**Kick-off: long-endurance flying wing UAV**

Survey contractors and rescue services want to watch power lines, rivers and forests from places with no runway. Their multirotors come home too soon. We will offer them a catapult-launched, unmanned flying wing with a steerable camera. Customers order one at a time, often with a sensor of their own, so the payload must be easy to change. Plan for 40 aircraft a year.

What it must do:

- Fly at least 4 hours at 100 km/h with its standard camera.
- Carry 2 kg of payload, camera included. Payload beyond the camera may cost flight time.
- See all round, from the horizon to straight down.
- Weigh no more than 20 kg at take-off and span no more than 4 m, which is what customers' catapults accept. The carriage can be adapted to our aircraft. It pushes at up to 8 g.
- Stand 4 g in turns and gusts.
- Pack into a van with no piece over 1.8 m in any direction, and go together in the field without tools.
- Land on soft ground without a runway and be fit to fly again, camera included.
- Come down slowly by itself, with its propulsion stopped, if control is lost.
- Work from -20 to +55 °C, in dust and light rain.

The build cost should stay near €15,000 with the standard camera. At this volume we can't spread expensive tooling or days of handwork over many aircraft.

We have a general workshop for metal, wood and plastics, with machining, sheet work, welding, forming and printing, and benches for assembly and electronics. Regular suppliers cast, forge, mould, laminate, plate and cut gears for us, and the model-aircraft and drone trade sells most running gear ready made.

Please come back with a layout, the load cases, and an honest list of what still needs testing.

---

**What the field asks of it**

Four cases size the structure: 4 g in flight, an 8 g launch, the parachute's opening, and a landing that I take as 50 g on the equipment. I hold take-off mass at 18 kg, the rating of the parachute I can buy. That makes the launch push 18 × 9.81 × 8 = 1,410 N.

**Four hours rules out batteries**

At the 20 kg limit and a lift-to-drag ratio of 10, drag is about 20 N. At 28 m/s and 60% propeller efficiency that takes 0.9 kW at the shaft. Four hours electrically, at 0.2 kWh/kg and 85% motor efficiency, would need 21 kg of cells. That is more than the whole aircraft.

A 26 cc four-stroke gives 1.6 kW. At 18 kg, with the generator, cruise takes about 0.95 kW. At 0.5 kg/kWh, 2.7 kg of petrol lasts 5.7 hours.

**The engine goes in the nose**

A tailless aircraft must balance ahead of its neutral point. The engine group weighs about 1.7 kg. Behind the tail, 0.9 m further aft, it would move the centre of mass back by 1.7 × 0.9 / 18 = 85 mm, or 18% of the 0.47 m mean aerodynamic chord. A pusher would need ballast, so the propeller pulls.

The engine sits on two milled aluminium beams 152 mm long, a 6 mm back plate and four rubber isolators. With beams 40 mm shorter, the estimated stability margin with a full tank would be 4.3% of mean aerodynamic chord, and I want 5%. The longer ones move the centre of mass forward by 1.7 × 40 / 18 = 3.8 mm, or 0.8%, which makes 5.1%. The price is about 30% more moment on the isolators: 1.7 × 9.81 × 50 × 0.14 = 117 N m in a landing. At 4 × 14 N/mm the mount's natural frequency in shear is about 29 Hz, far below the 133 Hz of 8,000 rpm and under half the 67 Hz at which a four-stroke then fires. Two limiter screws stop the engine after 1.5 mm if it pulls forward.

**The van sets the span**

A 3.5 m wing in one piece won't pack. With a centre body 632 mm wide, each wing measures 1.63 m corner to corner. At the full 4 m span it would be about 1.9 m, too long for the van. So I stop at 3.5 m, with 1.28 m² of area.

**A wing joint without tools**

Bolted flanges would need spanners and a way in to them. Instead, a square carbon tube, 24.9 mm with 2 mm walls, slides about 245 mm into each side. At 4 g each wing lifts 231 N at 0.57 m from the joint, or 132 N m. The tube's second moment is 16,100 mm⁴, so the stress is 132,000 × 12.45 / 16,100 = 102 MPa.

The tube's bending passes through two plywood webs and a hollow nylon wedge to the swept main spar. Carbon strips of 6 × 3 mm on the spar's edges carry it outward. Where the spar first stands alone, 56 N m over 24.4 mm between strips gives 127 MPa.

Two studs per wing take twist, and sprung buttons catch their necks against pull-out. The studs are potted with the wing in place, so the carbon tube alone positions it. The servo's plug mates blind, in a socket that floats 0.75 mm each way. Fins 6 mm thick hang on two pins each and are trapped in the joint.

**Skins for 40 aircraft and 75 degrees**

There are ten skins per aircraft. Carbon sandwich would be lighter and stiffer, but 400 hand lay-ups a year don't fit the cost aim. I choose polycarbonate sheet, vacuum-formed over simple moulds and trimmed on a router: 1.4 mm on the body, 1.15 mm on the wings, 0.95 mm on the elevons. Router cutting asks for upright edges and inside corners of 2.1 mm radius or more.

Polycarbonate expands about 58 × 10⁻⁶ per degree more than the plywood inside. Bonded cold, it would ripple in the sun. Bonded at 55 °C, it stays in tension, at about 58 × 10⁻⁶ × 75 × 2,350 = 10 MPa at -20 °C. Sun can heat the skins past 55 °C, so the bonding temperature has still to be settled. The elevons have spars of the same plastic, so they are bonded cold and stay straight.

Frames, ribs and the wings' spars are laser-cut birch plywood, 3 and 6 mm, most of them slotted together so that they locate each other. Hatches, their frames and small mounts are sintered nylon. They follow curved skins and have many bosses, and 40 sets a year don't repay mould tools.

**Elevons**

Each elevon is 61 mm in chord and moves 22° each way. I allow 0.5 N m of air load. The servo gives 0.8 N m continuously and 2 N m at peak, through a 17 mm arm to a horn of the same reach. It lies on its side behind a cover in the lower skin.

**Down on its back**

A belly landing would need a long clear field and would strike the fins and camera first. A retracting turret adds a mechanism. So the aircraft hangs inverted under an 8 m² parachute and lands on its upper skin. Fins, camera, cylinder and hatches all face away from the ground, and the propeller is pinned so that it stops nearly level.

A servo arm holds the parachute's hatch. When it turns away, a spring plunger pushes the edge 10 mm into the airstream and the hatch leaves with the bag. Two slings hold an aluminium tube of 14 × 1.5 mm; at 650 N, 23 mm inside its support, it sees 15,000 / 167 = 90 MPa. A riser on a 10 mm aluminium lug takes up to 1,050 N. A trigger with its own cell stops the ignition and then fires the latch, on command, when the autopilot falls silent, or in a fall.

**Camera**

The camera ball is 100 mm across, with daylight and thermal cameras. Direct-drive motors of 0.07 N m turn both axes without gear play. The ball weighs about 0.3 kg, so its motor could hold it even 24 mm off balance. A slip ring allows endless pan. The turret hangs by gel dampers from one hatch with four screws, so a customer's own sensor arrives on its own hatch.

**Fuel, power and leads**

The tank is rotationally moulded polyethylene with 3 mm walls and holds about 4.1 litres. It lies close to the centre of mass, which moves only 10 mm as the fuel burns. The spar frames, with sealed grommets, separate it from the main battery and the avionics box. The parachute trigger with its cell, the arming switch, the satellite receiver, the wings' servo plugs and the servos of hatch latch and canopy release share the tank's space, and must be proved vapour-tight or moved. The feed hose crosses under the spar tube and runs forward in clips.

A 100 W generator covers about 60 W of use. If it fails, the 130 Wh battery lasts about two hours. The two elevon servos run from separate 6 V converters, so a short at one leaves the other working. Boards sit in a gasketed box with a breather.

**Build and service**

Hatch frames and the slotted body frame go into the lower skin, then engine, parachute and tank, and the upper skin closes the body. The wings are closed separately. The studs' epoxy sets with both wings on; their nuts go in through the side bays, whose hatches follow. The fuel hatch reaches the tank's stopper and filter.

**Check against the brief**

- Endurance, 4 h: 5.7 h calculated with the standard camera; to be flight tested.
- Payload, 2 kg: missed above 1 kg. The mass is carried within 18 kg by leaving out 1 kg of petrol, which leaves about 3.6 h. The damped mount is sized for 1 kg at 50 g; a heavier load on it is to be tested. At 2 kg it would see 2 × 9.81 × 50 = 980 N, twice its load, so heavier sensors need a mount sized for that. Its dampers, plate and posts have still to be worked out.
- View all round: missed. The cylinder hides about 7° each side of dead ahead near the horizon. Each fin hides a sector about 14° wide, down to some 17° below it. The turning propeller, the aerials and the pitot probe cross the view too. A 20° change of heading uncovers what cylinder and fins hide. Is that enough for the buyer, or must the turret hang below the fins, with more drag?
- Take-off mass: met, 15.3 kg dry + 2.7 kg of petrol = 18.0 kg against 20 kg. The parachute has nothing spare, so any excess found in weighing comes off the petrol.
- Span: met, 3.5 m against 4 m.
- Packing: met, 1.63 m against 1.8 m.
- Rigging without tools: met. Wings and fins need none, and a thumb lever turns the fuel cock, whose slotted stem alone would need a screwdriver.
- 4 g: met by tube and spar strips, at 102 and 127 MPa against the 500 MPa or more that carbon laid lengthwise takes in compression; the glued fork between them is to be tested.
- 8 g launch: about 700 N on each of two steel hooks with four M5 bolts; to be tested.
- Landing fit to fly: missed by the engine mount; the rest is to be tested. Sink rate is 5 to 7 m/s, depending on the canopy's drag. By sum, the engine mount fails at 50 g: 834 N uses up the limiters' 2.5 mm of side room and leaves about 350 N on each, 20 mm from the back plate. That 7 N m bends an M4 screw in a 6 mm sleeve. Stouter limiters must be drawn; then the mount needs its own test.
- Coming down alone: to be tested.
- -20 to +55 °C, dust and rain: to be tested. Petrol can crack stressed polycarbonate, so a fuel-proof coating made for this plastic goes on the body's inside, the belly's outside and all the skins' cut edges, before bonding and with the glue lines masked. It is still to be proved with petrol on samples with a drain hole, stretched to 10 MPa, because the stress triples at the hole's edge.
- €15,000: not costed; parts and hours must be added up before release. Formed skins, laser-cut plywood, printed nylon and bought tubes serve it.

Three more weak spots remain open. The estimated stability margin with a full tank is 5.1% of mean aerodynamic chord, hardly above the 5% I want, so extra payload belongs forward. That lead is smaller than the error of my estimate, so the first aircraft must be weighed and its margin measured in flight. A spare wing may need its studs potted again, until a common gauge sets them on every aircraft. The tank can't be changed without opening the skin; the buyer must say whether it needs a screwed panel.

**A heavier sensor and a clear view**

The model that follows has neither a mount for 2 kg nor a turret that sees past cylinder and fins, and its skins have plain paint, not yet the fuel-proof coating. That mount, the engine's limiters, the electrics in the tank's space, the skins' bonding temperature, the coating's proof, the costing and the buyer's answer on the view hold up its release.

design.py (build123d, millimetres) builds the pieces and their assembly, and ends with product, the parts list, where each made piece names the folder of its shop programs. Its other words: bodies: what moves as one, the first standing still; joins: how the copies of a body hold; joints: a tree, each at 0 in the pose drawn; stops: copies that meet at the end of a range; loops: pins that close a linkage; followers: pushed along until they touch; springs: their two ends; cables: drawn only; order: each copy with the way it comes from, and how far; show: about six seconds of the product at work; yearly: how many are made in a year; spec: the ratings, loads, sizes and flows of such a product; drives: what moves each axis; tools: tool points with their payload; balances: it walks, flies, swims or balances. Part 1 of 5:

FILE: design.py
"""Catapult-launched flying-wing observation aircraft of 3.5 m span, with a petrol engine at the nose.

Aircraft coordinates: x to the right wing, y forward from the nose, z up from the chord plane.
Of a mirrored pair, the first copy is on the right and the second on the left.
"""
import math
from bisect import bisect
from collections import namedtuple
from functools import cache

from build123d import *


UP, DOWN, RIGHT, LEFT, FORE, AFT = (0, 0, 1), (0, 0, -1), (1, 0, 0), (-1, 0, 0), (0, 1, 0), (0, -1, 0)
TOP, BELLY = 1, -1
HANDS = (1, -1)
CUT, KEEP = Mode.SUBTRACT, Mode.INTERSECT

# Outer shape: distance from the centreline, leading edge, trailing edge, height above and depth below the chord
ROWS = [(0, 3, -747, 56, 66), (160, -10, -727, 52, 59), (316, -47, -668, 42, 42), (440, -87, -611, 34, 31), (560, -131, -556, 28, 23),
        (680, -179, -522, 23, 17.5), (780, -221, -514, 20, 14.5), (900, -272, -528, 17.5, 12), (1030, -328, -557, 16, 10.7),
        (1170, -388, -602, 15, 10), (1750, -638, -830, 13.5, 9)]
HALF_SPAN, ROOT = ROWS[-1][0], ROWS[2][0]
REFLEX = 0.05  # the mean line dips behind mid-chord and rises again
WASHOUT = 7  # drop of the tip's leading edge, 2 degrees
SKIN, WING_SKIN, ELEVON_SKIN = 1.4, 1.15, 0.95
# Body and wing skins are trimmed and bonded at the top of the range of use, so that they fit their frames and stand in tension at every temperature.
# An elevon's skins and spar are all polycarbonate and are bonded cold, so that it stays straight
BOND_CELSIUS = 55
TAPE_W, TAPE_T, TAPE_ROOM = 30, 0.4, 16  # glass tape laps the leading edge's seam from inside, and the ribs end so far behind the edge
SEAM = 0.12  # glue line between upper and lower skin
GLUE = 0.15  # glue line between a skin and what is bonded to it
PLAY = 0.2  # in slots and mortises
TRIM_R = 3.2  # inside corners of the skins' cut-outs
THICK, THIN = 6, 3
NOTCH_SHARE = 0.3  # of a plain web's height is notched where a rib crosses; a capped one is halved
CAP, CAP_GLUE = 3, 0.1  # carbon strips on both edges of a spar carry the wing's bending

# Wing joint and fins
ROOT_GAP = 0.3
WING_ROOT = ROOT + ROOT_GAP
FIN_T, FIN_FRONT, FIN_DEPTH = 6, -461, 278
FIN_EDGE = [(-452, -70), (-470, -175), (-515, -243), (-585, -273), (-650, -FIN_DEPTH)]
FIN_ROUND = 2
FIN_PINS = [(-490, -3), (-575, -3)]
FIN_PIN_D, FIN_PIN_L, FIN_PIN_NOSE, FIN_PIN_TIP = 6, 24, 5.5, 1.5
JOINER_Y, JOINER, JOINER_WALL = -240, 24.9, 2
SOCKET, SOCKET_WALL, TUBE_R = 30, 2.5, 1  # joiner and sleeve are a matched pair of carbon tubes with 0.1 of play
SPAR_BOLT_X, SOCKET_END = 58, 570
JOINER_NOSE, JOINER_TIP, JOINER_SPIGOT = 8, 16, 10  # a tapered plug in each end leads it in
JOINER_FROM = SPAR_BOLT_X + 2.3 + JOINER_NOSE
JOINER_L = 493
ROOT_PLUG_Y, ROOT_PLUG, ROOT_FRAME, ROOT_SOCKET_L = -290, (22, 9), (30, 17), 10
ROOT_FLOAT = 0.75  # the joiner alone places a wing: the socket floats so far each way, and studs and fin pins have as much room in their holes

# Wing latches: a sprung button catches the neck of a stud
LATCH_Y, STUD_Z = (-116, -332), 4
CUP_ENDS = {"front": (-86, -152, 0), "rear": (-314, -398, 42)}  # front end, rear end, length of the ramp
CUP_W, CUP_WALL, CUP_END_WALL, CUP_FLOOR = 16, 4, 8, 3
STUD_D, STUD_NECK, STUD_NECK_ENDS, STUD_L = 8, 5.6, (2.3, 15.1), 25.5
STUD_COLLAR, STUD_NOSE, STUD_TIP, STUD_THREAD_L = (13, 1), 5.5, 2, 16
BUTTON_X, BUTTON_D, BUTTON_TOP_D, BUTTON_FLAT, BUTTON_H = 8.5, 12, 9, 3.5, 26
BUTTON_HOLE, BUTTON_STROKE, BUTTON_FOOT, BUTTON_STEP, BUTTON_PIN_D = 8.8, 1.6, -8, 12.7, 6
SPRING_D, SPRING_WIRE = 9, 0.9
BLOCK_L, BLOCK_W, BLOCK_EAR, BLOCK_TOP, BLOCK_BOTTOM, BLOCK_FLOOR = 20, 18, 10, 13, -22, -19
BLOCK_SCREW_Y, BLOCK_SCREW_Z = 16, -4
BLOCK_MOUTH, BLOCK_THROAT, BLOCK_SLOT = 15, 10.5, (9, 8.2)  # the stud's head passes a wide cone, and bears in a slot that frees the studs' pitch

# Elevons and their drive; a runs along the hinge from the pushrod, v forward and h up from the hinge
ELEVON_X, ELEVON_CHORD, ELEVON_THROW = (1172, 1668), 61, 22
ELEVON_GAP = {TOP: 1.5, BELLY: 3}  # at each end
HINGE_GAP = {TOP: (0.7, -0.7), BELLY: (3, -4)}  # v of the wing's edge and of the elevon's
HINGE_A, HINGE_W, HINGE_LEAF, KNUCKLE = (-36, 90, 260, 435), 16, 14, 3
HINGE_FLOAT = 0.7  # end play each way; the leaves are glued to the spars centred and cold, and the elevon grows by 0.9 or shrinks by 1.1 against the wing
ROD_X, SERVO_V, SERVO_H, ARM_LEAN, HORN_HOLE = 1231, 58, -5, 15, (2, -17)
BALL_W, HORN_T, ROD_L = 7, 2.5, 40
HORN_CHEEK_END, HORN_GLUE = -45, 0.1  # two plywood cheeks tie the horn to the spar and to both skins
ROD_SLOT = (-6, 8.5)
COVER_A, COVER_V, COVER_SCREWS = (-22, 55), (18, 82), [(-15, 50), (48, 50)]
BLISTER_V, BLISTER_L, BLISTER_W, BLISTER_H, BLISTER_WALL = 53, 72, 26, 12.5, 1.2
Servo = namedtuple("Servo", "length width height axis arm")
WING_SERVO, SMALL_SERVO = Servo(35, 15, 30, 8, 17), Servo(23, 10, 24, 6, 12)
SERVO_NOSE, SERVO_LUG, SERVO_LUG_T = 5, 6, 2

# Wing frame
MAIN_SPAR_TIP, MAIN_SPAR_SLOPE, SPARS_FROM = -676, 0.429, 562
RIB_X = (SOCKET_END + THICK / 2, 790, 980, ELEVON_X[0] - 6, 1345, 1510, ELEVON_X[1] + 6)
KNEE_FROM, KNEE_TIP, KNEE_PLATE, KNEE_WALL, ROOT_BAY_X = 590, 2.5, 2.5, 2, 450
WING_LEAD_V, LEAD_HOLE = (22, 45, 60, 78), 8  # the servo's lead in the first four ribs

# Body frame
NOSE_NOTCH, NOSE_FLARE, FIREWALL_Y = 62, 22, -40  # the engine's notch opens forward, by so many degrees a side
NOSE_LONGERON_X, AFT_LONGERON_X, BAY_FRAME_Y, TAIL_FRAME_Y = 89, 181, -435, -633
TENON, FIREWALL_TENON_Z = 20, -3
WAY_X, WAY_Z, WAY_D = (234, 262), 27, 14  # ways for leads over the spar tube; but for their grommets, the spar frames shut the fuel off from battery and avionics
LEAD_WAYS = [(x, WAY_Z) for x in (-WAY_X[0], -WAY_X[1], WAY_X[1])]
HOSE_FRONT_X, HOSE_REAR_X, HOSE_Z, HOSE_WAY_D = 78, 230, -23, 10  # the feed hose crosses between the frames, under the spar tube
WINDOW_Y, WINDOW_Z = (-112, -208), (10, 38)
LATCH_WAY, LATCH_WAY_D = (-447, -24), 10
LUG_Y, LUG_T, LUG_BOLT_PITCH, LUG_BOLT_Z, LUG_HOOK = -160, 3, 28, -38, (-14, 24)  # the hooks lie 220 inboard of the fins
LUG_X = NOSE_LONGERON_X + THICK / 2 + LUG_T / 2
LUG_BOLTS = [(LUG_Y + k * LUG_BOLT_PITCH, LUG_BOLT_Z) for k in (1.5, 0.5, -0.5, -1.5)]
LAUNCH_PAD = (20, 3)  # the carriage's rear rests bear under the crossings of bay frame and longerons
BRIDLE_Y, BRIDLE_Z, BRIDLE_D, BRIDLE_WALL, BRIDLE_L = -455, 14, 14, 1.5, 380
SLING_X, SLING_COLLAR = 158, (20, 8)
RISER_LUG_T, RISER_NECK, RISER_EYE_Z, RISER_BOLT_Z = 10, 18, -77, (-24, -38, -52)
SHACKLE_D, SHACKLE_JAW, SHACKLE_LEG, SHACKLE_EYE = 6, 12, 20, 13
FRAME_BOLTS = [*[(hand * SPAR_BOLT_X, 0) for hand in HANDS], *[(0, z) for z in RISER_BOLT_Z]]

# Hatches in the belly: left, right, rear and front edge
PAYLOAD_BAY, BATTERY_BAY, AVIONICS_BAY = (-75, 75, -212, -62), (104, 296, -208, -90), (-296, -104, -208, -90)
FUEL_BAY, RECEIVER_BAY, CHUTE_BAY = (196, 296, -420, -300), (-296, -196, -420, -300), (-170, 170, -618, -450)
SCREWED_BAYS = (PAYLOAD_BAY, BATTERY_BAY, AVIONICS_BAY, FUEL_BAY, RECEIVER_BAY)
HATCH_R, HATCH_GAP, HATCH_T, LIP, FLANGE, FRAME_T, SCREW_INSET, SEAT_RISE = 8, 0.5, 2.8, 3, 6, 3, 8, 4
TONGUE_X, TONGUE_W, TONGUE_T, TONGUE_LAP, CHUTE_GAP, CHUTE_OPEN, CHUTE_DROP = 90, 24, 3.5, 4.5, 1.5, 55, 100
LATCH_Z, LATCH_TURN = -40, 80
PACK_W, PACK_BACK, PACK_R, PACK_NOTCH, PACK_NOTCH_R = 326, -608, 156, 37, 134  # the radii are about the hatch's rear edge; it holds 2.6 litres
HATCH_RIB_Y, HATCH_RIB_T, HATCH_RIB_TOP = -456.8, 3, -30
EJECTOR_Y, EJECTOR_D, EJECTOR_L, EJECTOR_PIN, EJECTOR_STROKE, EJECTOR_SHELF = -472, 12, 43, 5.5, 10, -3
RISER_X, RISER_NOTCH, RISER_GAP = -26, 24, 6
RELEASE, RELEASE_AT, PACK_MOUTH = (60, 24, 24), Vector(0, -497, -22), (244, 92, 10)  # the bag's mouth for the slings: its width in front and behind, and its height
RELEASE_PIN, RELEASE_PIN_AT, RELEASE_JAW, RELEASE_STROKE = (6, 24), Vector(-22, -6, 0), (-18, -10), 12

# Engine; the crankshaft lies on the y axis. The propeller is pinned so that it lies level where compression stops the engine
SHIELD_T, ISOLATOR_D, ISOLATOR_H, BACK_PLATE_T = 0.5, 16, 20, 6
ISOLATORS = [(x, z) for z in (20, -31) for x in (36, -36)]
LIMITERS, LIMITER_HOLE, LIMITER_WASHER = [(14, -31), (-14, -31)], 11, (16, 1.2)
FIREWALL_WAY_X, FIREWALL_WAY_D = 54, 12
FIREWALL_WAYS = [(-FIREWALL_WAY_X, 14), (FIREWALL_WAY_X, 14)]  # for the generator and the sensor, whose cores end in single bullet plugs, and for the fuel
PLUG_WAY, PLUG_WAY_D = (-50, -10), 16  # passes the spark plug's cap
BACK_PLATE_Y = FIREWALL_Y + SHIELD_T + ISOLATOR_H
BEAM_FOOT = BACK_PLATE_Y + BACK_PLATE_T
ENGINE_AHEAD = 40  # for balance, the engine stands so far ahead of its own coordinates, in which its screws, cylinder, carburettor, muffler and shaft are given
BEAM_X, BEAM_W, BEAM_TOP, BEAM_H, BEAM_TIP, BEAM_END = 34, 15, -4, 20, 10, 98 + ENGINE_AHEAD
BEAM_SCREW_Z, ENGINE_SCREW_Y, ENGINE_LUG_T = (-9, -19), (36, 62), 5
CYLINDER_Y, CARB_Y, CARB_Z, THROTTLE_X, THROTTLE_TURN = 50, 4, 8, -17, 37.5
CASE_R, CASE_BACK, CASE_COVER_T = 21, 29, 8
CRANK_D, GENERATOR_Y, GENERATOR_D, CRANK_FACE = 10, 134, 55, 150  # 10 mm propeller bore
DRIVER_Y, PROP_Y, PROP_HUB, PROP_D, PROP_PITCH, PROP_ANGLE = 153, 160, 17, 356, 356, 7
SPINNER_D, SPINNER_L, DRIVER_D = 34, 30, 38
PROP_WASHER, PROP_NUT, SPINNER_RECESS, SPINNER_THREAD = 2, 8.4, (21, 10), 22  # the spinner is the lock nut of the propeller's nut
SPINNER_Y = PROP_Y + PROP_HUB + PROP_WASHER + PROP_NUT - SPINNER_RECESS[1]
CRANK_NOSE = SPINNER_Y + SPINNER_THREAD - 2
SPANNER_HOLE, SPANNER_Z = 4, 4  # for a hook spanner
KEY, KEY_L, KEY_SINK, KEYWAY_W, KEYWAY_TO = 3, 10, 1.8, 3.04, 6.4  # DIN 6885 for a 10 mm shaft, D10 in the hubs
DRIVE_PINS, DRIVE_PIN_D, DRIVE_PIN_L = [(0, 13), (0, -13)], 3, 12
MUFFLER_FOOT, MUFFLER_TIP, MUFFLER_D = (-58, 82, -66), (-93, 56, -14), 32
EXHAUST_WAY = (-0.35, -0.55, 0.76)  # up and outward, over the leading edge
STOP_BUTTON_Y = -74
IGNITION, IGNITION_Y, IGNITION_Z = (18, 56, 36), -78, 2

# Tank
TANK_W, TANK_Y, TANK_TOP, TANK_BOTTOM, TANK_R, TANK_WALL = 348, (-428, -265), (29, 41), (-44, -53), 16, 3
STOPPER_Y, STOPPER_Z, STOPPER_D = -345, -6, 20
PAD, TANK_PAD = 4, 6  # the tank's pads are squeezed from 6 to 4
HOSE_D, CLIP_H = 5, 8  # bore 3; the clips hold the hose's middle so far off the wall
SADDLE_X, SADDLE_Y, SADDLE_RAIL, SADDLE_TIE, CRADLE_TOP = 87, -350, 28, 12, -32
DRAINS = [(45, -270), (-45, -270)]  # at the lowest of the tank's bay
FILLER_X, FILLER_Y, COCK_Y, COCK_PORT = 258, (-350, -385), -321, (15, 12)  # how far the cock's nipples reach, and how far inside the panel
TAIL_W, TAIL_L, TAIL_H, TAIL_SEAT = 38, 16, 11, 4

# Avionics and battery
# A damper is two gel bushes, one on each side of the plate that it carries, and a screw through a sleeve: it is stopped every way
DAMPER_D, DAMPER_H, DAMPER_FREE, DAMPER_COLLAR, DAMPER_PLATE, DAMPER_SLEEVE = 12, 5, 5.5, 7, 4, 4
DAMPER_STACK = 2 * DAMPER_H + DAMPER_PLATE
BOX_L, BOX_W, BOX_H, BOX_WALL, BOX_Z = 176, 88, 35, 2.5, -22
BOX_DAMPERS = [(x, y) for x in (52, -52) for y in (34.5, -34.5)]
WELL_D, WELL_WALL, WELL_DEPTH = 14.5, 1.8, 7  # the dampers stand in wells, clear of the boards and with room to move sideways
LID_SCREWS = [(x, y) for x in (45, -45) for y in (47.5, -47.5)]
LID_T, GASKET_T, GASKET_SQUEEZED, BREATHER_AT = 1.5, 3, 2, (-62, 14)
# IEC 60807-3, shells 3 and 4, mounted from behind: where it lies in the lid, the pitch of its screws, and the lengths of flange, cut-out, rear shell and nose
DSub = namedtuple("DSub", "x pitch flange opening rear nose")
POWER_PORT, SIGNAL_PORT = DSub(40, 47.04, 53, 42.5, 41.3, 38.4), DSub(-38, 63.5, 69.3, 59.1, 57.7, 54.8)
PORT_FLANGE, PORT_OPENING, PORT_REAR, PORT_NOSE, PORT_HOLE = (12.55, 1.5), (11.4, 3.35), (10.7, 7.5), (7.9, 6), 3.1  # widths, with thickness, corner radius, depth and height
JACK_POST, HOOD_W, HOOD_H, HOOD_EAR = 5, 16, 13.5, 2.5
SINK, SINK_H, SINK_BASE, SINK_FINS, SINK_X = 50, 25, 3, 9, 47.5
HEAT_PAD, HEAT_PAD_SQUEEZED = 2, 1.6
DUCT_X, INLET_Y, INLET_H, OUTLET_Y = (-178, -152), (-122, -96), 10, (-197, -187)
BOARD_T, BOARD_Z, BOARD_W, BOARD_INSET = 1.6, 7.5, 80, 4
Board = namedtuple("Board", "x length plugs link")
POWER = Board(36.5, 96, {"battery": (31, -33), "switch": (14.5, -33), "generator": (12, 33), "ground power": (31, 33), "ignition": (-17, 33), "stop": (-29, 33),
                         "cut-out": (-14, 23)}, (-41, -10))
AUTOPILOT = Board(-48.5, 72, {"trigger": (-20, -34), "throttle": (-7, -34), "left elevon": (6, -34), "right elevon": (19, -34),
                              "air data": (-17, 34), "turret": (-1, 34), "radio": (15, 34), "receiver": (-31, -16), "tacho": (-31, 4)}, (29, -8))
BATTERY, BATTERY_AT, CLAMP_T = (88, 74, 44), (164, -149, -34), 3
RADIO, RADIO_AT, EAR_T = (52, 40, 16), (252, -132, -32), 2
REGULATOR, REGULATOR_AT, REGULATOR_FINS = (38, 32, 18), (-213, -181, -34), (7, 14)  # how many fins, and how high
RECEIVER, RECEIVER_AT = (50, 50, 15), Vector(-246, -342, -20)
TRIGGER, TRIGGER_AT, ARMING_SWITCH_AT = (48, 26, 16), Vector(-258, -388, -20), (-216, -395)
AERIALS, MAIN_SWITCH_AT, GROUND_POWER_AT = [(232, -169), (274, -169)], (253, -190), (224, -191)
PITOT_AT, PITOT_FLAT = (-232, -149), 3.5

# Camera turret, about the ball's centre
TURRET = Vector(0, -137, -105)
BALL_R, BALL_WALL, BALL_SIDE, BALL_SIDE_T, BALL_SPLIT, BALL_FACE = 50, 2.5, 33, 5, 22, 40
CAP_SCREW_Z, CAMERA_SHELF, SHELF_T, SHELF_TONGUE = 33, -18, 3, (18, 34)  # half the tongue's width, and its end
BALL_SINK, BALL_SINK_FINS, BALL_SINK_Y = 25, 6, -2
TILT, STOP_PIN, STOP_PIN_R, STOP_SLOT = (-90, 10), (3, 12), 22, (3.6, 4)
DAY_CAMERA, HEAT_CAMERA = (-7, 0, 26), (17.5, -7.5, 17)  # x and z of the lens, window's diameter
CAMERA_SCREW_X, CAMERA_SCREW_Y = 17.5, (12, -8)
SHAFT_D, SHAFT_BORE, SHAFT_FLANGE, SHAFT_FLANGE_T, SHAFT_SEAT, SHAFT_SCREW_R = 17, 13, 37.5, 2.5, 4.5, 14.4
SHAFT_PILOT = (16, 1.5)
BEARING_D, BEARING_W, SHAFT_SHOULDER, SHAFT_FIT = 26, 5, 20, 0.005  # 6803, on a k5 seat
PAN_GROOVE, CIRCLIP_GROOVE = SHAFT_SEAT + 3 * BEARING_W, (16.2, 1.1)  # DIN 471 17 x 1
SNAP_GROOVE, SNAP_RING = (26.8, 1.3), (23.3, 1.2)  # between the pan bearings, which it holds both ways; the ring's bore and thickness
SPACER_L = BEARING_W - SNAP_RING[1]
MOTOR_D, MOTOR_STACK, MOTOR_COIL = 40, 6, 2.5
TRUNNION_L, PAN_SHAFT_L = 21, 38
YOKE_R, YOKE_BOTTOM, YOKE_TOP, CHEEK_IN, CHEEK_OUT, CHEEK_R, YOKE_WAY_Z = 61, 39, 70, 37, 56, 24, 60
CHEEK_SCREWS, CHEEK_PEGS, CHEEK_COVER_SCREWS = [(28, 52), (-28, 52)], [(18, 62), (-18, 62)], [(16, 28), (-16, 28)]
# The tilt bearings float along their seats, and their glue sets after the cheeks are screwed on, in line and without end load. Both seats are bored in one set-up
CHEEK_SEAT_D, CHEEK_SEAT_X, STATOR_SEAT_D, TILT_STACK_X = BEARING_D + 0.3, BALL_SIDE + SHAFT_SEAT + BEARING_W + 1.8, MOTOR_D + 0.1, 47
PAN_BEARING_Z = YOKE_TOP + SHAFT_SEAT
PAN_STACK_Z, PAN_RING_Z, SPIDER_Z, SPIDER_T = 94.5, 104, 113, DAMPER_PLATE
HOUSING_D, HOUSING_SCREW_R, SPIDER_REACH, SLIP_RING_SCREW_R = 52, 23, 51, 10
SPIDER_ARM, DECK_R, DRUM_R, DRUM_T = 18, 8, YOKE_R + 5, 1.8
DRIVER_AT, MOTOR_LEAD_AT, ENCODER_LEAD_AT, SPIDER_LEAD_HOLE, READ_HEAD_R = (0, -42), (11, -12), (-11, -12), 4, 14.5

LIFT = Pos(0, 0, FIN_DEPTH)


# ---------------------------------------------------------------- the aerofoil surface

@cache
def slopes(column):
    """Slopes of a cubic spline through one column of ROWS: level at the centreline, and straight along the outer panel."""
    x, v = [r[0] for r in ROWS], [r[column] for r in ROWS]
    steps = [b - a for a, b in zip(x, x[1:])]
    rates = [(b - a) / h for a, b, h in zip(v, v[1:], steps)]
    out = [0, *rates[1:], rates[-1]]
    for _ in range(40):
        for k in range(1, len(ROWS) - 2):
            share = steps[k] / (steps[k - 1] + steps[k])
            out[k] = (share * (3 * rates[k - 1] - out[k - 1]) + (1 - share) * (3 * rates[k] - out[k + 1])) / 2
    return out


@cache
def row(x):
    """Leading edge, trailing edge, height and depth at x."""
    k = min(bisect([r[0] for r in ROWS], abs(x)), len(ROWS) - 1) - 1
    a, b = ROWS[k], ROWS[k + 1]
    h = b[0] - a[0]
    t = (abs(x) - a[0]) / h
    return [(1 + 2 * t) * (1 - t) ** 2 * a[c] + t * (1 - t) ** 2 * h * slopes(c)[k] + t * t * (3 - 2 * t) * b[c] + t * t * (t - 1) * h * slopes(c)[k + 1] for c in range(1, 5)]


def aerofoil(x, w, side):
    """y and z of the skin's inner face at x; w is the root of the share of the chord."""
    front, back, height, depth = row(x)
    chord, u = front - SKIN - back, w * w
    full = 2.969 * w - 1.26 * u - 3.516 * u ** 2 + 2.843 * u ** 3 - 1.036 * u ** 4
    drop = WASHOUT * (max(abs(x) - ROOT, 0) / (HALF_SPAN - ROOT)) * (1 - u)
    return back + chord * (1 - u), side * (((height if side == TOP else depth) - SKIN) * full + SEAM / 2) - REFLEX * chord * u * u * (1 - u) - drop


def skin_point(x, w, side, out=0):
    """The point that lies so far outside the skin's inner face; both edges of a skin are routed upright."""
    (y, z), a, b = aerofoil(x, w, side), aerofoil(x, w - 1e-5, side), aerofoil(x, w + 1e-5, side)
    way = Vector(0, b[1] - a[1], a[0] - b[0]).normalized()
    if w == 0:
        return Vector(x, y + (SKIN if out else 0), z + side * out)
    return Vector(x, y, z) + (way if w < 0.55 else Vector(0, 0, 1 / way.Z)) * (side * out)


def level(x, y, side, out=0):
    """Height at x, y of the surface that lies so far outside the skin's inner face."""
    front, back = row(x)[:2]
    w = math.sqrt(max(front - SKIN - y, 1e-4) / (front - SKIN - back))
    a, b = aerofoil(x, w - 1e-5, side), aerofoil(x, w + 1e-5, side)
    return aerofoil(x, w, side)[1] + side * out * math.hypot(1, (b[1] - a[1]) / (b[0] - a[0]))


def spread(a, b, count):
    return [a + (b - a) * k / count for k in range(count + 1)]


def skin_curve(x, side, out=0):
    return Edge.make_spline([skin_point(x, w, side, out) for w in spread(0, 1, 20)], parameters=list(range(21)))


def between(a, b):
    """Two curves with their ends joined."""
    return Wire([a, Edge.make_line(a @ 1, b @ 1), b, Edge.make_line(b @ 0, a @ 0)])


@cache
def shell(x0, x1, side, wall=SKIN):
    """The untrimmed skin from x0 to x1."""
    sections = []
    for x in spread(x0, x1, round((x1 - x0) / 50)):
        inner, outer = skin_curve(x, side), skin_curve(x, side, wall)
        rim = inner @ 0 + Vector(0, SKIN, 0)
        sections.append(Wire([inner, Edge.make_line(inner @ 1, outer @ 1), outer, Edge.make_line(outer @ 0, rim), Edge.make_line(rim, inner @ 0)]))
    return Solid.make_loft(sections)


def layer(box, side, inner, outer=None):
    """Over the box (left, right, rear, front): what lies between two surfaces along the skin, or all beyond the first."""
    def curve(x, out, shift=0):
        return Edge.make_spline([Vector(x, y, level(x, y, side, out) + shift) for y in spread(box[2], box[3], 10)], parameters=list(range(11)))
    return Solid.make_loft([between(curve(x, inner), curve(x, inner, 60 * side) if outer is None else curve(x, outer)) for x in spread(box[0], box[1], 6)])


def around(x, y, across, along):
    return (x - across, x + across, y - along, y + along)


def grown(box, by):
    return (box[0] - by, box[1] + by, box[2] - by, box[3] + by)


def middle(box):
    return Vector((box[0] + box[1]) / 2, (box[2] + box[3]) / 2, 0)


def hinge_point(x):
    y = row(x)[1] + ELEVON_CHORD
    return Vector(x, y, level(x, y, TOP, -GLUE - KNUCKLE / 2))


HINGE_WAY = (hinge_point(ELEVON_X[1]) - hinge_point(ELEVON_X[0])).normalized()
HINGE = Plane(hinge_point(ELEVON_X[0]) + HINGE_WAY * ((ROD_X - ELEVON_X[0]) / HINGE_WAY.X), HINGE_WAY, HINGE_WAY.cross(Vector(UP).cross(HINGE_WAY)))
HINGE_PLAN = Plane((HINGE.origin.X, HINGE.origin.Y, 0), (HINGE_WAY.X, HINGE_WAY.Y, 0), UP)


def on_hinge(a, v, h=0):
    return HINGE.from_local_coords((a, v, h))


def hinge_y(x, v):
    """y at x of the line that runs v ahead of the hinge."""
    way = HINGE_PLAN.x_dir
    return HINGE.origin.Y + (x - HINGE.origin.X) * way.Y / way.X + v / way.X


def hinge_level(a, v, side, out=0):
    """h of the skin over the point a, v."""
    p = on_hinge(a, v)
    return level(p.X, p.Y, side, out) - p.Z


# ---------------------------------------------------------------- features

def rod(at, way, d, length, mode=Mode.ADD):
    """A cylinder from a point along a direction."""
    with Locations(Plane(at, z_dir=way)):
        Cylinder(d / 2, length, align=(Align.CENTER, Align.CENTER, Align.MIN), mode=mode)


def brick(xs, ys, zs, mode=Mode.ADD):
    """A box between two values on each axis."""
    with Locations(tuple(sum(pair) / 2 for pair in (xs, ys, zs))):
        Box(*(abs(b - a) for a, b in (xs, ys, zs)), mode=mode)


def field(xs, ys, radius=0, mode=Mode.ADD):
    """A rectangle between two values on each axis of the sketch."""
    size = [abs(b - a) for a, b in (xs, ys)]
    with Locations((sum(xs) / 2, sum(ys) / 2)):
        RectangleRounded(*size, radius, mode=mode) if radius else Rectangle(*size, mode=mode)


def holes(points, d):
    with Locations(*points):
        Circle(d / 2, mode=CUT)


def outline(points, mode=Mode.ADD):
    """A polygon whose face looks up, whichever way its corners run."""
    area = sum(a[0] * b[1] - b[0] * a[1] for a, b in zip(points, [*points[1:], points[0]]))
    return Polygon(*(points if area > 0 else points[::-1]), align=None, mode=mode)


def column(box, radius, plane=Plane.XY):
    """An upright prism through the whole depth of the aircraft, with round corners."""
    with BuildPart() as prism:
        with BuildSketch(plane):
            field(box[:2], box[2:], radius)
        extrude(amount=90, both=True)
    return prism.part


def turned(profile):
    """A profile of (radius, z) revolved about z."""
    with BuildPart() as part:
        with BuildSketch(Plane.XZ):
            outline(profile)
        revolve(axis=Axis.Z)
    return part.part


def ring(outer, bore, z0, z1):
    return turned([(bore / 2, z0), (outer / 2, z0), (outer / 2, z1), (bore / 2, z1)])


def handed(part, hand):
    """The right-hand piece, or its mirror."""
    if hand > 0:
        return part
    with BuildPart() as left:
        add(part)
        mirror(about=Plane.YZ, mode=Mode.REPLACE)
    return left.part


# ---------------------------------------------------------------- skins

def tail_y():
    return ROWS[0][2] + TAIL_L


def skin_seat(x, y, side):
    """The plane that touches the body's outside at x, y, looking outward."""
    slope = Vector(level(x - 1, y, side) - level(x + 1, y, side), level(x, y - 1, side) - level(x, y + 1, side), 2)
    return Plane((x, y, level(x, y, side, SKIN)), z_dir=slope * side)


def elevon_field(v, gap):
    """Corners of what lies behind the line v, between the elevon's ends and so much wider."""
    x0, x1 = ELEVON_X[0] - gap, ELEVON_X[1] + gap
    return [(x0, hinge_y(x0, v)), (x1, hinge_y(x1, v)), (x1, hinge_y(x1, -80)), (x0, hinge_y(x0, -80))]


def in_hinge_plan(a, v, radius):
    """A rectangle along the hinge, for a sketch of the plan."""
    with BuildSketch() as sketch:
        field(a, v, radius)
    return sketch.sketch.moved(HINGE_PLAN.location)


def blister_at():
    return on_hinge(0.5, BLISTER_V)


@cache
def body_cutouts(side):
    with BuildSketch() as cuts:
        with Locations((0, FIREWALL_Y)):
            Trapezoid(2 * NOSE_NOTCH + 140 * math.tan(math.radians(NOSE_FLARE)), 70, 90 - NOSE_FLARE, rotation=180, align=(Align.CENTER, Align.MAX))
        fillet(cuts.vertices(), TRIM_R)
        field((-TAIL_W / 2 - GLUE, TAIL_W / 2 + GLUE), (tail_y() + GLUE, tail_y() - 40), TRIM_R)
        if side == TOP:
            with Locations((0, STOP_BUTTON_Y)):
                Circle(7.5)
            with Locations((SADDLE_X, SADDLE_Y), (-SADDLE_X, SADDLE_Y)):
                Circle(2.2)
        else:
            for bay in (*SCREWED_BAYS, CHUTE_BAY):
                field(bay[:2], bay[2:], HATCH_R)
            with Locations(*[(hand * LUG_X, LUG_Y + sum(LUG_HOOK) / 2) for hand in HANDS]):
                SlotOverall(LUG_HOOK[1] - LUG_HOOK[0] + 8, 7, rotation=90)
            with Locations(*DRAINS):
                Circle(2.2)
            with Locations((0, JOINER_Y)):
                RectangleRounded(RISER_LUG_T + 2, RISER_NECK + 3, TRIM_R)
    return cuts.sketch


@cache
def wing_cutouts(side):
    with BuildSketch() as cuts:
        outline(elevon_field(HINGE_GAP[side][0], ELEVON_GAP[side]))
        fillet(cuts.vertices(), 2.1)
        field((ROOT - 20, WING_ROOT + FIN_T), (FIN_FRONT + 0.5, -700), 2.1)
        if side == TOP:
            for front, back, _ in CUP_ENDS.values():
                field((ROOT - 20, WING_ROOT + CUP_W), (front, back), TRIM_R)
            with Locations((blister_at().X, blister_at().Y)):
                SlotOverall(50, 20, rotation=85)
        else:
            add(in_hinge_plan(COVER_A, COVER_V, HATCH_R))
            add(in_hinge_plan(ROD_SLOT, (-10, 30), 0))
    return cuts.sketch


@cache
def elevon_outline(side):
    with BuildSketch() as plan:
        outline(elevon_field(HINGE_GAP[side][1], 0))
        if side == BELLY:  # the horn's slot
            add(in_hinge_plan((BALL_W / 2 - 1, BALL_W / 2 + HORN_T + 1), (-25, 10), 2.1), mode=CUT)
    return plan.sketch


def make_body_skin(side):
    with BuildPart() as skin:
        add(shell(-ROOT, ROOT, side))
        extrude(body_cutouts(side), 90, UP, both=True, mode=CUT)
    return skin.part


@cache
def make_wing_skin(hand, side):
    if hand < 0:
        return handed(make_wing_skin(1, side), hand)
    with BuildPart() as skin:
        add(shell(WING_ROOT, HALF_SPAN, side, WING_SKIN))
        extrude(wing_cutouts(side), 90, UP, both=True, mode=CUT)
    return skin.part


@cache
def make_elevon_skin(hand, side):
    if hand < 0:
        return handed(make_elevon_skin(1, side), hand)
    with BuildPart() as skin:
        add(shell(WING_ROOT, HALF_SPAN, side, ELEVON_SKIN))
        extrude(elevon_outline(side), 90, UP, both=True, mode=KEEP)
    return skin.part


@cache
def make_nose_tape(x0, x1, hand):
    """As it lies in the leading edge, half on each skin."""
    def curve(x, out):
        reach = 0.15
        for _ in range(6):
            reach *= TAPE_W / 2 / (skin_point(x, reach, TOP) - skin_point(x, 0, TOP)).length
        halves = [[skin_point(x, w, side, out) for w in spread(0, reach, 5)[1:]] for side in (BELLY, TOP)]
        nose = (skin_point(x, 0, TOP) + skin_point(x, 0, BELLY)) / 2 + Vector(0, out, 0)
        return Edge.make_spline([*halves[0][::-1], nose, *halves[1]], parameters=list(range(11)))
    with BuildPart() as tape:
        add(Solid.make_loft([between(curve(x, -GLUE), curve(x, -GLUE - TAPE_T)) for x in spread(x0, x1, round((x1 - x0) / 50))]))
    return handed(tape.part, hand)


def make_blister(hand):
    at = blister_at()
    z = level(at.X, at.Y, TOP, SKIN) - 1
    slope = math.degrees(math.atan((level(at.X, at.Y + 30, TOP) - level(at.X, at.Y - 30, TOP)) / 60))
    with BuildPart() as blister:
        for wall, mode in ((0, Mode.ADD), (BLISTER_WALL, CUT)):
            with BuildSketch() as half:
                Ellipse(BLISTER_W / 2 - wall, BLISTER_L / 2 - 2 * wall)
                split(bisect_by=Plane.YZ)
            spindle = revolve(half.sketch, Axis.Y, mode=Mode.PRIVATE)
            add(spindle.moved(Pos(at.X, at.Y, z + BLISTER_H + 1 - BLISTER_W / 2) * Rot(slope, 0, 0) * Rot(0, 90, 0)), mode=mode)
        add(layer(around(at.X, at.Y, 20, 42), TOP, WING_SKIN + GLUE), mode=KEEP)
    return handed(blister.part, hand)



class Web(namedtuple("Web", "origin way start end t capped", defaults=[False])):
    """An upright plate between the skins. In its sketch, s runs along the plan line from start to end, and z is up."""

    def at(self, s, across=0):
        return self.origin + self.way * s + self.way.cross(Vector(UP)) * across

    def level(self, s, side):
        corners = [self.at(s, k * self.t / 2) for k in (1, -1)]
        return side * min(side * level(p.X, p.Y, side, -GLUE) for p in corners)

    def mid(self, s):
        return (self.level(s, TOP) + self.level(s, BELLY)) / 2

    def height(self, s):
        return self.level(s, TOP) - self.level(s, BELLY)

    def meets(self, other):
        """s where the other's line crosses this one, and the length of the slot that it needs."""
        sine = self.way.cross(other.way).Z
        return (other.origin - self.origin).cross(other.way).Z / sine, (other.t + self.t * abs(self.way.dot(other.way))) / abs(sine) + PLAY

    def place(self, hand=1):
        way = Vector(hand * self.way.X, self.way.Y, 0)
        return Plane((hand * self.origin.X, self.origin.Y, 0), way, way.cross(Vector(UP))).location


def rib(x, t, front=None, back=None):
    """A web fore and aft at x, whose s is y; where no end is given, it runs on into the leading or trailing edge."""
    web = Web(Vector(x, 0, 0), Vector(FORE), 0, 0, t)
    if back is None:
        back = round(row(x)[1]) + 3
        while web.height(back) < 2:
            back += 1
    return web._replace(start=back, end=round(row(x + t / 2)[0] - SKIN - 1.5, 1) if front is None else front)


def flared(web, angle):
    """One face of a rib, turned outward about its rear end and run on into the leading edge."""
    way = Vector(FORE).rotate(Axis.Z, -angle)
    web = Web(web.at(web.start), way, 0, 0, web.t)
    while (tip := web.at(web.end + 0.5)).Y < row(tip.X)[0] - SKIN - 1.5:
        web = web._replace(end=web.end + 0.5)
    return web


def frame(y, x0, x1, t):
    """A web across the aircraft at y, whose s is x."""
    return Web(Vector(0, y, 0), Vector(RIGHT), x0, x1, t)


def swept(y_at_tip, slope, x0, x1, t):
    way = Vector(1, -slope, 0).normalized()
    return Web(Vector(0, y_at_tip + slope * HALF_SPAN, 0), way, x0 / way.X, x1 / way.X, t)


def along_hinge(v, x0, x1):
    return swept(hinge_y(HALF_SPAN, v), -HINGE_WAY.Y / HINGE_WAY.X, x0, x1, THIN)


RIB_FACE = ROOT - THICK
WING_RIB_FACE = WING_ROOT + FIN_T + THICK
BODY_RIB = rib(ROOT - THICK / 2, THICK)
FRONT_FRAME, REAR_FRAME = (frame(JOINER_Y + k * (SOCKET + THICK) / 2, -RIB_FACE, RIB_FACE, THICK) for k in (1, -1))
BAY_FRAME = frame(BAY_FRAME_Y, -RIB_FACE, RIB_FACE, THICK)
TAIL_FRAME = frame(TAIL_FRAME_Y, -AFT_LONGERON_X - 15, AFT_LONGERON_X + 15, THIN)
FIREWALL = frame(FIREWALL_Y - THICK / 2, THICK / 2 - NOSE_LONGERON_X, NOSE_LONGERON_X - THICK / 2, THICK)
NOSE_LONGERON = rib(NOSE_LONGERON_X, THICK, back=JOINER_Y + SOCKET / 2 + THICK)
NOSE_CHEEK = rib(NOSE_NOTCH + THICK / 2 + 0.3, THICK, back=FIREWALL_Y)
AFT_LONGERON = rib(AFT_LONGERON_X, THICK, front=JOINER_Y - SOCKET / 2 - THICK)
ROOT_FILLER = rib(WING_ROOT + FIN_T / 2, FIN_T, back=FIN_FRONT + 0.5)
WING_ROOT_RIB = rib(WING_RIB_FACE - THICK / 2, THICK)
TIP_RIB = rib(HALF_SPAN - THIN / 2, THIN)
MAIN_SPAR = swept(MAIN_SPAR_TIP, MAIN_SPAR_SLOPE, SPARS_FROM, HALF_SPAN - THIN - 1.3, THICK)._replace(capped=True)
REAR_SPAR = along_hinge(HINGE_GAP[BELLY][0] + THIN / 2, SPARS_FROM, HALF_SPAN - THIN - 0.7)
FRONT_WEB = frame(FRONT_FRAME.origin.Y, WING_RIB_FACE, SOCKET_END + THICK + 10, THICK)
REAR_WEB = frame(REAR_FRAME.origin.Y, WING_RIB_FACE, 0, THICK)
REAR_WEB = REAR_WEB._replace(end=REAR_WEB.meets(MAIN_SPAR)[0] - REAR_WEB.meets(MAIN_SPAR)[1] / 2, capped=True)
RIBS = [rib(x, THIN if k else THICK, round(row(x)[0]) - TAPE_ROOM, hinge_y(x - THIN / 2, HINGE_GAP[BELLY][0] + THIN + 0.1) if ELEVON_X[0] < x < ELEVON_X[1] else None)
        for k, x in enumerate(RIB_X)]
ROOT_BAY_RIB = rib(ROOT_BAY_X, THIN, front=REAR_WEB.origin.Y - THICK / 2 - CAP_GLUE)
TANK_CRADLE = rib(SADDLE_X, THICK, front=REAR_FRAME.origin.Y + THICK / 2, back=BAY_FRAME_Y - THICK / 2)
BODY_TAPE, WING_TAPE = (NOSE_LONGERON_X + THICK, RIB_FACE - 1), (WING_RIB_FACE + 1, HALF_SPAN - THIN - 1)
ELEVON_SPAR = along_hinge(HINGE_GAP[BELLY][1] - THIN / 2, ELEVON_X[0] + 1, ELEVON_X[1] - 1)
ELEVON_RIBS = [rib(x, THIN, front=hinge_y(x + THIN / 2, HINGE_GAP[BELLY][1] - THIN - 0.1)) for x in (ELEVON_X[0] + 2, sum(ELEVON_X) / 2, ELEVON_X[1] - 2)]


def band(web, *edges):
    """What lies between two lines along the web, each (side, depth under that skin)."""
    stations = [web.start + (web.end - web.start) * (1 - math.cos(t)) / 2 for t in spread(0, math.pi, 36)]
    face = Face(between(*[Edge.make_spline([Vector(s, web.level(s, side) - side * depth) for s in stations]) for side, depth in edges]))
    add(face if face.normal_at().Z > 0 else -face)


def profile(web):
    """The web's outline between the skins, or between its caps."""
    band(web, *[(side, CAP + CAP_GLUE if web.capped else 0) for side in (TOP, BELLY)])


def tenons(web, ends, length, z=0, height=TENON):
    for s in ends:
        field((s - length, s + length), (z - height / 2, z + height / 2))


def mortise(web, other, z=0, height=TENON, hands=(1,)):
    s, width = web.meets(other)
    for hand in hands:
        field((hand * s - width / 2, hand * s + width / 2), (z - height / 2 - PLAY / 2, z + height / 2 + PLAY / 2), mode=CUT)


def halving(web, other, side, hands=(1,)):
    """The slot, open at the top or the bottom, by which two webs cross."""
    s, width = web.meets(other)
    top = other.level(other.meets(web)[0], TOP)
    root = (web.level(s, TOP) + top) / 2 - (0.5 if web.capped or other.capped else NOTCH_SHARE) * web.height(s)
    for hand in hands:
        field((hand * s - width / 2, hand * s + width / 2), (root - side * PLAY, 90 * side), mode=CUT)
    if other.capped:
        field((s - width / 2, s + width / 2), (top - CAP - 2 * PLAY, 90), mode=CUT)


def lighten(web, *spans):
    """Round-ended openings that leave a quarter of the height above and below."""
    for a, b in spans:
        across = min(web.height(a), web.height(b)) / 2
        with Locations(((a + b) / 2, web.mid((a + b) / 2))):
            SlotOverall(abs(b - a), min(round(across), abs(b - a) - 1), mode=CUT)


def cradle_notches():
    for hand in HANDS:
        field((hand * SADDLE_X - (THICK + PLAY) / 2, hand * SADDLE_X + (THICK + PLAY) / 2), (CRADLE_TOP + PLAY / 2, -90), mode=CUT)


def socket_hole(extra=0):
    half = (SOCKET + PLAY) / 2
    field((JOINER_Y - half - extra, JOINER_Y + half + extra), (-half, half), mode=CUT)


def plug_hole(size=ROOT_PLUG):
    with Locations((ROOT_PLUG_Y, 0)):
        Rectangle(size[0] + PLAY, size[1] + PLAY, mode=CUT)


def latch_notches():
    for y, (front, back, _) in zip(LATCH_Y, CUP_ENDS.values()):
        field((y - BLOCK_W / 2 - PLAY, y + BLOCK_W / 2 + PLAY), (STUD_Z + BLOCK_BOTTOM, 90), mode=CUT)
        field((back - CUP_END_WALL - PLAY, front + CUP_END_WALL + PLAY), (STUD_Z + BLOCK_TOP, 90), mode=CUT)


def block_screws():
    return [(y + k * BLOCK_SCREW_Y, STUD_Z + BLOCK_SCREW_Z) for y in LATCH_Y for k in (1, -1)]


def plate(sketch, t):
    with BuildPart() as part:
        extrude(sketch.sketch, t / 2, UP, both=True)
    return part.part


def make_body_root_rib():
    with BuildSketch() as sketch:
        profile(BODY_RIB)
        socket_hole()
        for other in (FRONT_FRAME, REAR_FRAME, BAY_FRAME):
            mortise(BODY_RIB, other)
        plug_hole(ROOT_FRAME)
        holes([(y, STUD_Z) for y in LATCH_Y], 6 + 2 * ROOT_FLOAT)  # the studs are potted in epoxy, which sets with the wing on
        holes(FIN_PINS, FIN_PIN_D + 0.1)
    return plate(sketch, THICK)


def make_main_frame(web):
    with BuildSketch() as sketch:
        profile(web)
        tenons(web, (web.start, web.end), THICK)
        mortise(web, NOSE_LONGERON if web is FRONT_FRAME else AFT_LONGERON, -32, 16, HANDS)
        mortise(web, NOSE_LONGERON if web is FRONT_FRAME else AFT_LONGERON, 30, 16, HANDS)
        holes(LEAD_WAYS, WAY_D)
        holes([(HOSE_FRONT_X if web is FRONT_FRAME else HOSE_REAR_X, HOSE_Z)], HOSE_WAY_D)
        holes(FRAME_BOLTS, 4.3)
        if web is REAR_FRAME:
            cradle_notches()
    with BuildPart() as part:
        add(plate(sketch, THICK))
        if web is REAR_FRAME:  # flush heads, clear of the tank
            with Locations(*[(x, z, THICK / 2) for x, z in FRAME_BOLTS]):
                CounterSinkHole(2.15, 4.5, counter_sink_angle=90)
    return part.part


def make_bay_frame():
    with BuildSketch() as sketch:
        profile(BAY_FRAME)
        tenons(BAY_FRAME, (-RIB_FACE, RIB_FACE), THICK)
        halving(BAY_FRAME, AFT_LONGERON, BELLY, HANDS)
        cradle_notches()
        lighten(BAY_FRAME, (220, 290), (-290, -220), (108, 162), (-162, -108))
    return plate(sketch, THICK)


def make_tail_frame():
    with BuildSketch() as sketch:
        profile(TAIL_FRAME)
        halving(TAIL_FRAME, AFT_LONGERON, BELLY, HANDS)
        lighten(TAIL_FRAME, (-150, -60), (-45, 45), (60, 150))
    return plate(sketch, THIN)


def firewall_holes():
    holes(ISOLATORS, 5.5)
    holes(LIMITERS, LIMITER_HOLE)
    holes(FIREWALL_WAYS, FIREWALL_WAY_D)
    holes([PLUG_WAY], PLUG_WAY_D)
    field((THROTTLE_X - 7, THROTTLE_X + 8), (CARB_Z + 2, CARB_Z + 19), 3, CUT)


def make_firewall():
    with BuildSketch() as sketch:
        profile(FIREWALL)
        tenons(FIREWALL, (FIREWALL.start, FIREWALL.end), THICK, FIREWALL_TENON_Z)
        mortise(FIREWALL, NOSE_CHEEK, FIREWALL_TENON_Z, hands=HANDS)
        firewall_holes()
    return plate(sketch, THICK)


def make_heat_shield():
    with BuildSketch() as sketch:
        profile(frame(FIREWALL_Y, 0.5 - NOSE_NOTCH, NOSE_NOTCH - 0.5, 2 * SHIELD_T))
        firewall_holes()
    return plate(sketch, SHIELD_T)

@cache
def make_nose_cheek(hand):
    """Closes the flared side of the engine's notch, from skin to skin; its tenon stands in the firewall."""
    if hand < 0:
        return handed(make_nose_cheek(1), hand)

    def side_face(x):
        web = flared(rib(x, 0, back=FIREWALL_Y), NOSE_FLARE)
        stations = [web.end * math.sin(t) for t in spread(0, math.pi / 2, 12)]
        return between(*[Edge.make_spline([web.at(s) + Vector(0, 0, web.level(s, side)) for s in stations], parameters=list(range(13))) for side in (TOP, BELLY)])

    sides = [NOSE_CHEEK.origin.X + k * THICK / 2 for k in (-1, 1)]
    with BuildPart() as cheek:
        add(Solid.make_loft([side_face(x) for x in sides], ruled=True))
        brick(sides, (FIREWALL_Y - THICK, FIREWALL_Y), (FIREWALL_TENON_Z - TENON / 2, FIREWALL_TENON_Z + TENON / 2))
    return cheek.part


def make_nose_longeron():
    with BuildSketch() as sketch:
        profile(NOSE_LONGERON)
        for z in (-32, 30):
            tenons(NOSE_LONGERON, [NOSE_LONGERON.start], THICK, z, 16)
        mortise(NOSE_LONGERON, FIREWALL, FIREWALL_TENON_Z)
        field(WINDOW_Y, WINDOW_Z, 6, CUT)
        holes(LUG_BOLTS, 5.1)
    return plate(sketch, THICK)


def make_aft_longeron():
    with BuildSketch() as sketch:
        profile(AFT_LONGERON)
        for z in (-32, 30):
            tenons(AFT_LONGERON, [AFT_LONGERON.end], THICK, z, 16)
        for other in (BAY_FRAME, TAIL_FRAME):
            halving(AFT_LONGERON, other, TOP)
        holes([(STOPPER_Y, STOPPER_Z)], STOPPER_D + 9)
        holes([LATCH_WAY], LATCH_WAY_D)
        with Locations((BRIDLE_Y, BRIDLE_Z + 20)):  # the slings pull the bridle tube down into this seat
            SlotCenterToCenter(40, BRIDLE_D + PLAY, rotation=90, mode=CUT)
        lighten(AFT_LONGERON, (-600, -495))
    return plate(sketch, THICK)


def tank_level(y, side):
    back, front = TANK_TOP if side == TOP else TANK_BOTTOM
    return back + (front - back) * (y - TANK_Y[0]) / (TANK_Y[1] - TANK_Y[0])


def make_tank_cradle():
    """Its two horns are glued into notches of the frames."""
    ends = (TANK_Y[0] - PAD, TANK_Y[1] + PAD)
    with BuildSketch() as bed:
        outline([(y, tank_level(y, BELLY) - PAD) for y in ends] + [(ends[1], 90), (ends[0], 90)])
        fillet(bed.vertices(), TANK_R + PAD)
    with BuildSketch() as sketch:
        profile(TANK_CRADLE)
        add(bed.sketch, mode=CUT)
        field((TANK_CRADLE.start - 1, TANK_CRADLE.end + 1), (CRADLE_TOP, 90), mode=CUT)
    return plate(sketch, THICK)


def make_root_filler():
    with BuildSketch() as sketch:
        profile(ROOT_FILLER)
        socket_hole()
        plug_hole()
        latch_notches()
        holes(block_screws(), 7)
    return plate(sketch, FIN_T)


def make_wing_root_rib():
    with BuildSketch() as sketch:
        profile(WING_ROOT_RIB)
        socket_hole()
        for other in (FRONT_WEB, REAR_WEB):
            mortise(WING_ROOT_RIB, other)
        plug_hole()
        latch_notches()
        holes(block_screws(), 3.4)
        holes(FIN_PINS, FIN_PIN_D + 2 * ROOT_FLOAT)
    return plate(sketch, THICK)


def make_joiner_web(web):
    with BuildSketch() as sketch:
        profile(web)
        tenons(web, [web.start], THICK)
        halving(web, RIBS[0], TOP)
    return plate(sketch, THICK)


def make_spar_cap(web, side):
    """A straight strip, as it lies bent along the web."""
    with BuildSketch() as sketch:
        band(web, (side, 0), (side, CAP))
    return plate(sketch, THICK)


@cache
def make_spar_knee(hand):
    """A hollow wedge from skin to skin in the fork of main spar and rear joiner web. It splices the caps, to whose sides it is glued."""
    if hand < 0:
        return handed(make_spar_knee(1), hand)

    def wedge(wall, plate_t, x0):
        back, front = REAR_WEB.origin.Y + THICK / 2 + CAP_GLUE + wall, MAIN_SPAR.at(0, THICK / 2 + CAP_GLUE + wall)
        tip = front.X + (front.Y - back - KNEE_TIP) / MAIN_SPAR_SLOPE
        curve = lambda x, side: Edge.make_spline([Vector(x, y, level(x, y, side, -GLUE - plate_t)) for y in spread(back, front.Y - (x - front.X) * MAIN_SPAR_SLOPE, 4)], parameters=list(range(5)))
        return Solid.make_loft([between(curve(x, TOP), curve(x, BELLY)) for x in spread(x0, tip, 5)])

    with BuildPart() as knee:
        add(wedge(0, 0, KNEE_FROM))
        add(wedge(KNEE_WALL, KNEE_PLATE, KNEE_FROM - KNEE_WALL), mode=CUT)
    return knee.part


def make_root_bay_rib():
    with BuildSketch() as sketch:
        profile(ROOT_BAY_RIB)
        holes([(ROOT_PLUG_Y, 0)], LEAD_HOLE)
        lighten(ROOT_BAY_RIB, (-390, -310), (-480, -405))
    return plate(sketch, THIN)


def hinge_notches(web, radius=0):
    half = HINGE_W / 2 + PLAY + radius
    for a in HINGE_A:
        s = (on_hinge(a, 0) - web.origin).dot(web.way)
        field((s - half, s + half), (web.level(s, TOP) - 0.9, 90), radius, CUT)


def make_main_spar():
    with BuildSketch() as sketch:
        profile(MAIN_SPAR)
        for other in RIBS:
            halving(MAIN_SPAR, other, TOP)
    return plate(sketch, THICK)


def make_rear_spar():
    with BuildSketch() as sketch:
        profile(REAR_SPAR)
        for other in RIBS:
            if not ELEVON_X[0] < other.origin.X < ELEVON_X[1]:
                halving(REAR_SPAR, other, TOP)
        hinge_notches(REAR_SPAR)
        s = (HINGE.origin - REAR_SPAR.origin).dot(REAR_SPAR.way)
        field((s + ROD_SLOT[0], s + ROD_SLOT[1]), (REAR_SPAR.mid(s) + 1, -90), 2, CUT)
    return plate(sketch, THIN)


def wing_lead(k):
    """Where the servo's lead passes rib k."""
    y = hinge_y(RIB_X[k], WING_LEAD_V[k])
    return Vector(RIB_X[k], y, RIBS[k].mid(y))


def make_wing_rib(k):
    web = RIBS[k]
    main, rear = web.meets(MAIN_SPAR)[0], web.meets(REAR_SPAR)[0]
    with BuildSketch() as sketch:
        profile(web)
        for other in (MAIN_SPAR, REAR_SPAR, FRONT_WEB, REAR_WEB):
            if web.start < web.meets(other)[0] < web.end and other.start < other.meets(web)[0] < other.end:
                halving(web, other, BELLY)
        if k < len(WING_LEAD_V):
            holes([(wing_lead(k).Y, wing_lead(k).Z)], LEAD_HOLE)
        if k == 0:
            lighten(web, (rear - 80, rear - 15), (rear - 150, rear - 92))
        elif k == 3:
            lighten(web, (rear + 14, wing_lead(k).Y - 12))
        else:
            lighten(web, (wing_lead(k).Y + 11 if k < 3 else rear + 14, main - 14))
    return plate(sketch, web.t)


def make_plain_rib(web):
    with BuildSketch() as sketch:
        profile(web)
    return plate(sketch, web.t)


def make_elevon_spar():
    with BuildSketch() as sketch:
        profile(ELEVON_SPAR)
        hinge_notches(ELEVON_SPAR, 1.6)
    return plate(sketch, THIN)


def make_horn():
    a, root = BALL_W / 2 + HORN_T / 2, HINGE_GAP[BELLY][1] - THIN - GLUE
    inside = lambda v, side: (v, hinge_level(a, v, side, -2 * GLUE))
    below = hinge_level(a, HINGE_GAP[BELLY][1], BELLY, SKIN + 0.6)
    with BuildSketch() as sketch:
        outline([inside(root, TOP), inside(-36, TOP), inside(-36, BELLY), inside(-23, BELLY), (-12, below - 2), (HORN_HOLE[0] - 1, HORN_HOLE[1] - 3.3),
                 (HORN_HOLE[0], HORN_HOLE[1] + 3.4), (root + 2, below), (root, below)])
        with Locations(HORN_HOLE):
            Circle(3.5)
        holes([HORN_HOLE], 2)  # M2
        holes([(-14, inside(-14, TOP)[1] - 5), (-24, inside(-24, TOP)[1] - 4)], 3)  # the glue rivets the cheeks together through these
    return plate(sketch, HORN_T)


def across_hinge(a, t):
    return Web(HINGE_PLAN.from_local_coords((a, 0)), HINGE_PLAN.y_dir, HORN_CHEEK_END, HINGE_GAP[BELLY][1] - THIN - HORN_GLUE, t)


HORN_BLOCK = across_hinge((BALL_W + HORN_T) / 2, HORN_T + 2 * (HORN_GLUE + THICK))
HORN_CHEEKS = [across_hinge((BALL_W + HORN_T) / 2 + k * (HORN_BLOCK.t - THICK) / 2, THICK) for k in (-1, 1)]


def make_horn_cheek():
    with BuildSketch() as sketch:
        profile(HORN_BLOCK)
    return plate(sketch, THICK)


FIN = rib(ROOT + ROOT_GAP / 2 + FIN_T / 2, FIN_T)


def make_fin():
    x, back = FIN.origin.X, round(row(FIN.origin.X)[1])
    top = [(y, level(x, y, TOP, SKIN)) for y in spread(FIN_FRONT, back, 8)]
    under = level(x, FIN_FRONT, BELLY, SKIN + 4)
    with BuildSketch() as sketch:
        with BuildLine():
            Spline(*top)
            Line(top[-1], (back, 17 - FIN_DEPTH))
            RadiusArc((back, 17 - FIN_DEPTH), FIN_EDGE[-1], -17)
            Spline(*FIN_EDGE[::-1], (FIN_FRONT, under), tangents=((1, 0), (-0.6, 0.8)))
            Line((FIN_FRONT, under), top[0])
        make_face()
        holes(FIN_PINS, FIN_PIN_D + PLAY)
    with BuildPart() as fin:
        extrude(sketch.sketch, FIN_T / 2, UP, both=True)
        faces = fin.faces().filter_by(Plane.XY)
        fillet([edge for face in faces for edge in face.outer_wire().edges()], FIN_ROUND)
    return fin.part


def make_catapult_lug():
    belly = level(LUG_X, LUG_Y, BELLY, SKIN)
    with BuildSketch() as sketch:  # the carriage's pin pushes in the hook from behind
        field([LUG_Y + y for y in LUG_HOOK], (LUG_BOLT_Z, belly - 22), 5)
        with Locations((LUG_Y, LUG_BOLT_Z)):
            SlotOverall(3 * LUG_BOLT_PITCH + 16, 16)
        with Locations((LUG_Y - 12, belly - 10)):
            SlotOverall(32, 8.5, mode=CUT)
        holes([(LUG_Y + LUG_HOOK[1] - 9, belly - 11)], 6)  # for the carriage's hold-back link, against the engine's thrust
        holes(LUG_BOLTS, 5.3)
    return plate(sketch, LUG_T)


def make_riser_lug():
    """Fills the room between the spar frames under the tube. Its eye stands out of the belly, so that the riser touches no skin."""
    top, shoulder, neck = -SOCKET / 2 - PLAY, RISER_BOLT_Z[-1] - 8, RISER_NECK / 2
    side = [(SOCKET / 2, top), (SOCKET / 2, shoulder), (neck, shoulder - 5), (neck, RISER_EYE_Z)]
    with BuildSketch() as sketch:
        outline([*side, *[(-y, z) for y, z in side[::-1]]])
        with Locations((0, RISER_EYE_Z)):
            Circle(neck)
        holes([(0, RISER_EYE_Z)], SHACKLE_D + PLAY)
    with BuildPart() as lug:
        add(plate(sketch, RISER_LUG_T))
        for z in RISER_BOLT_Z:
            rod((-SOCKET / 2, z, 0), RIGHT, 4.2, SOCKET, CUT)
    return lug.part
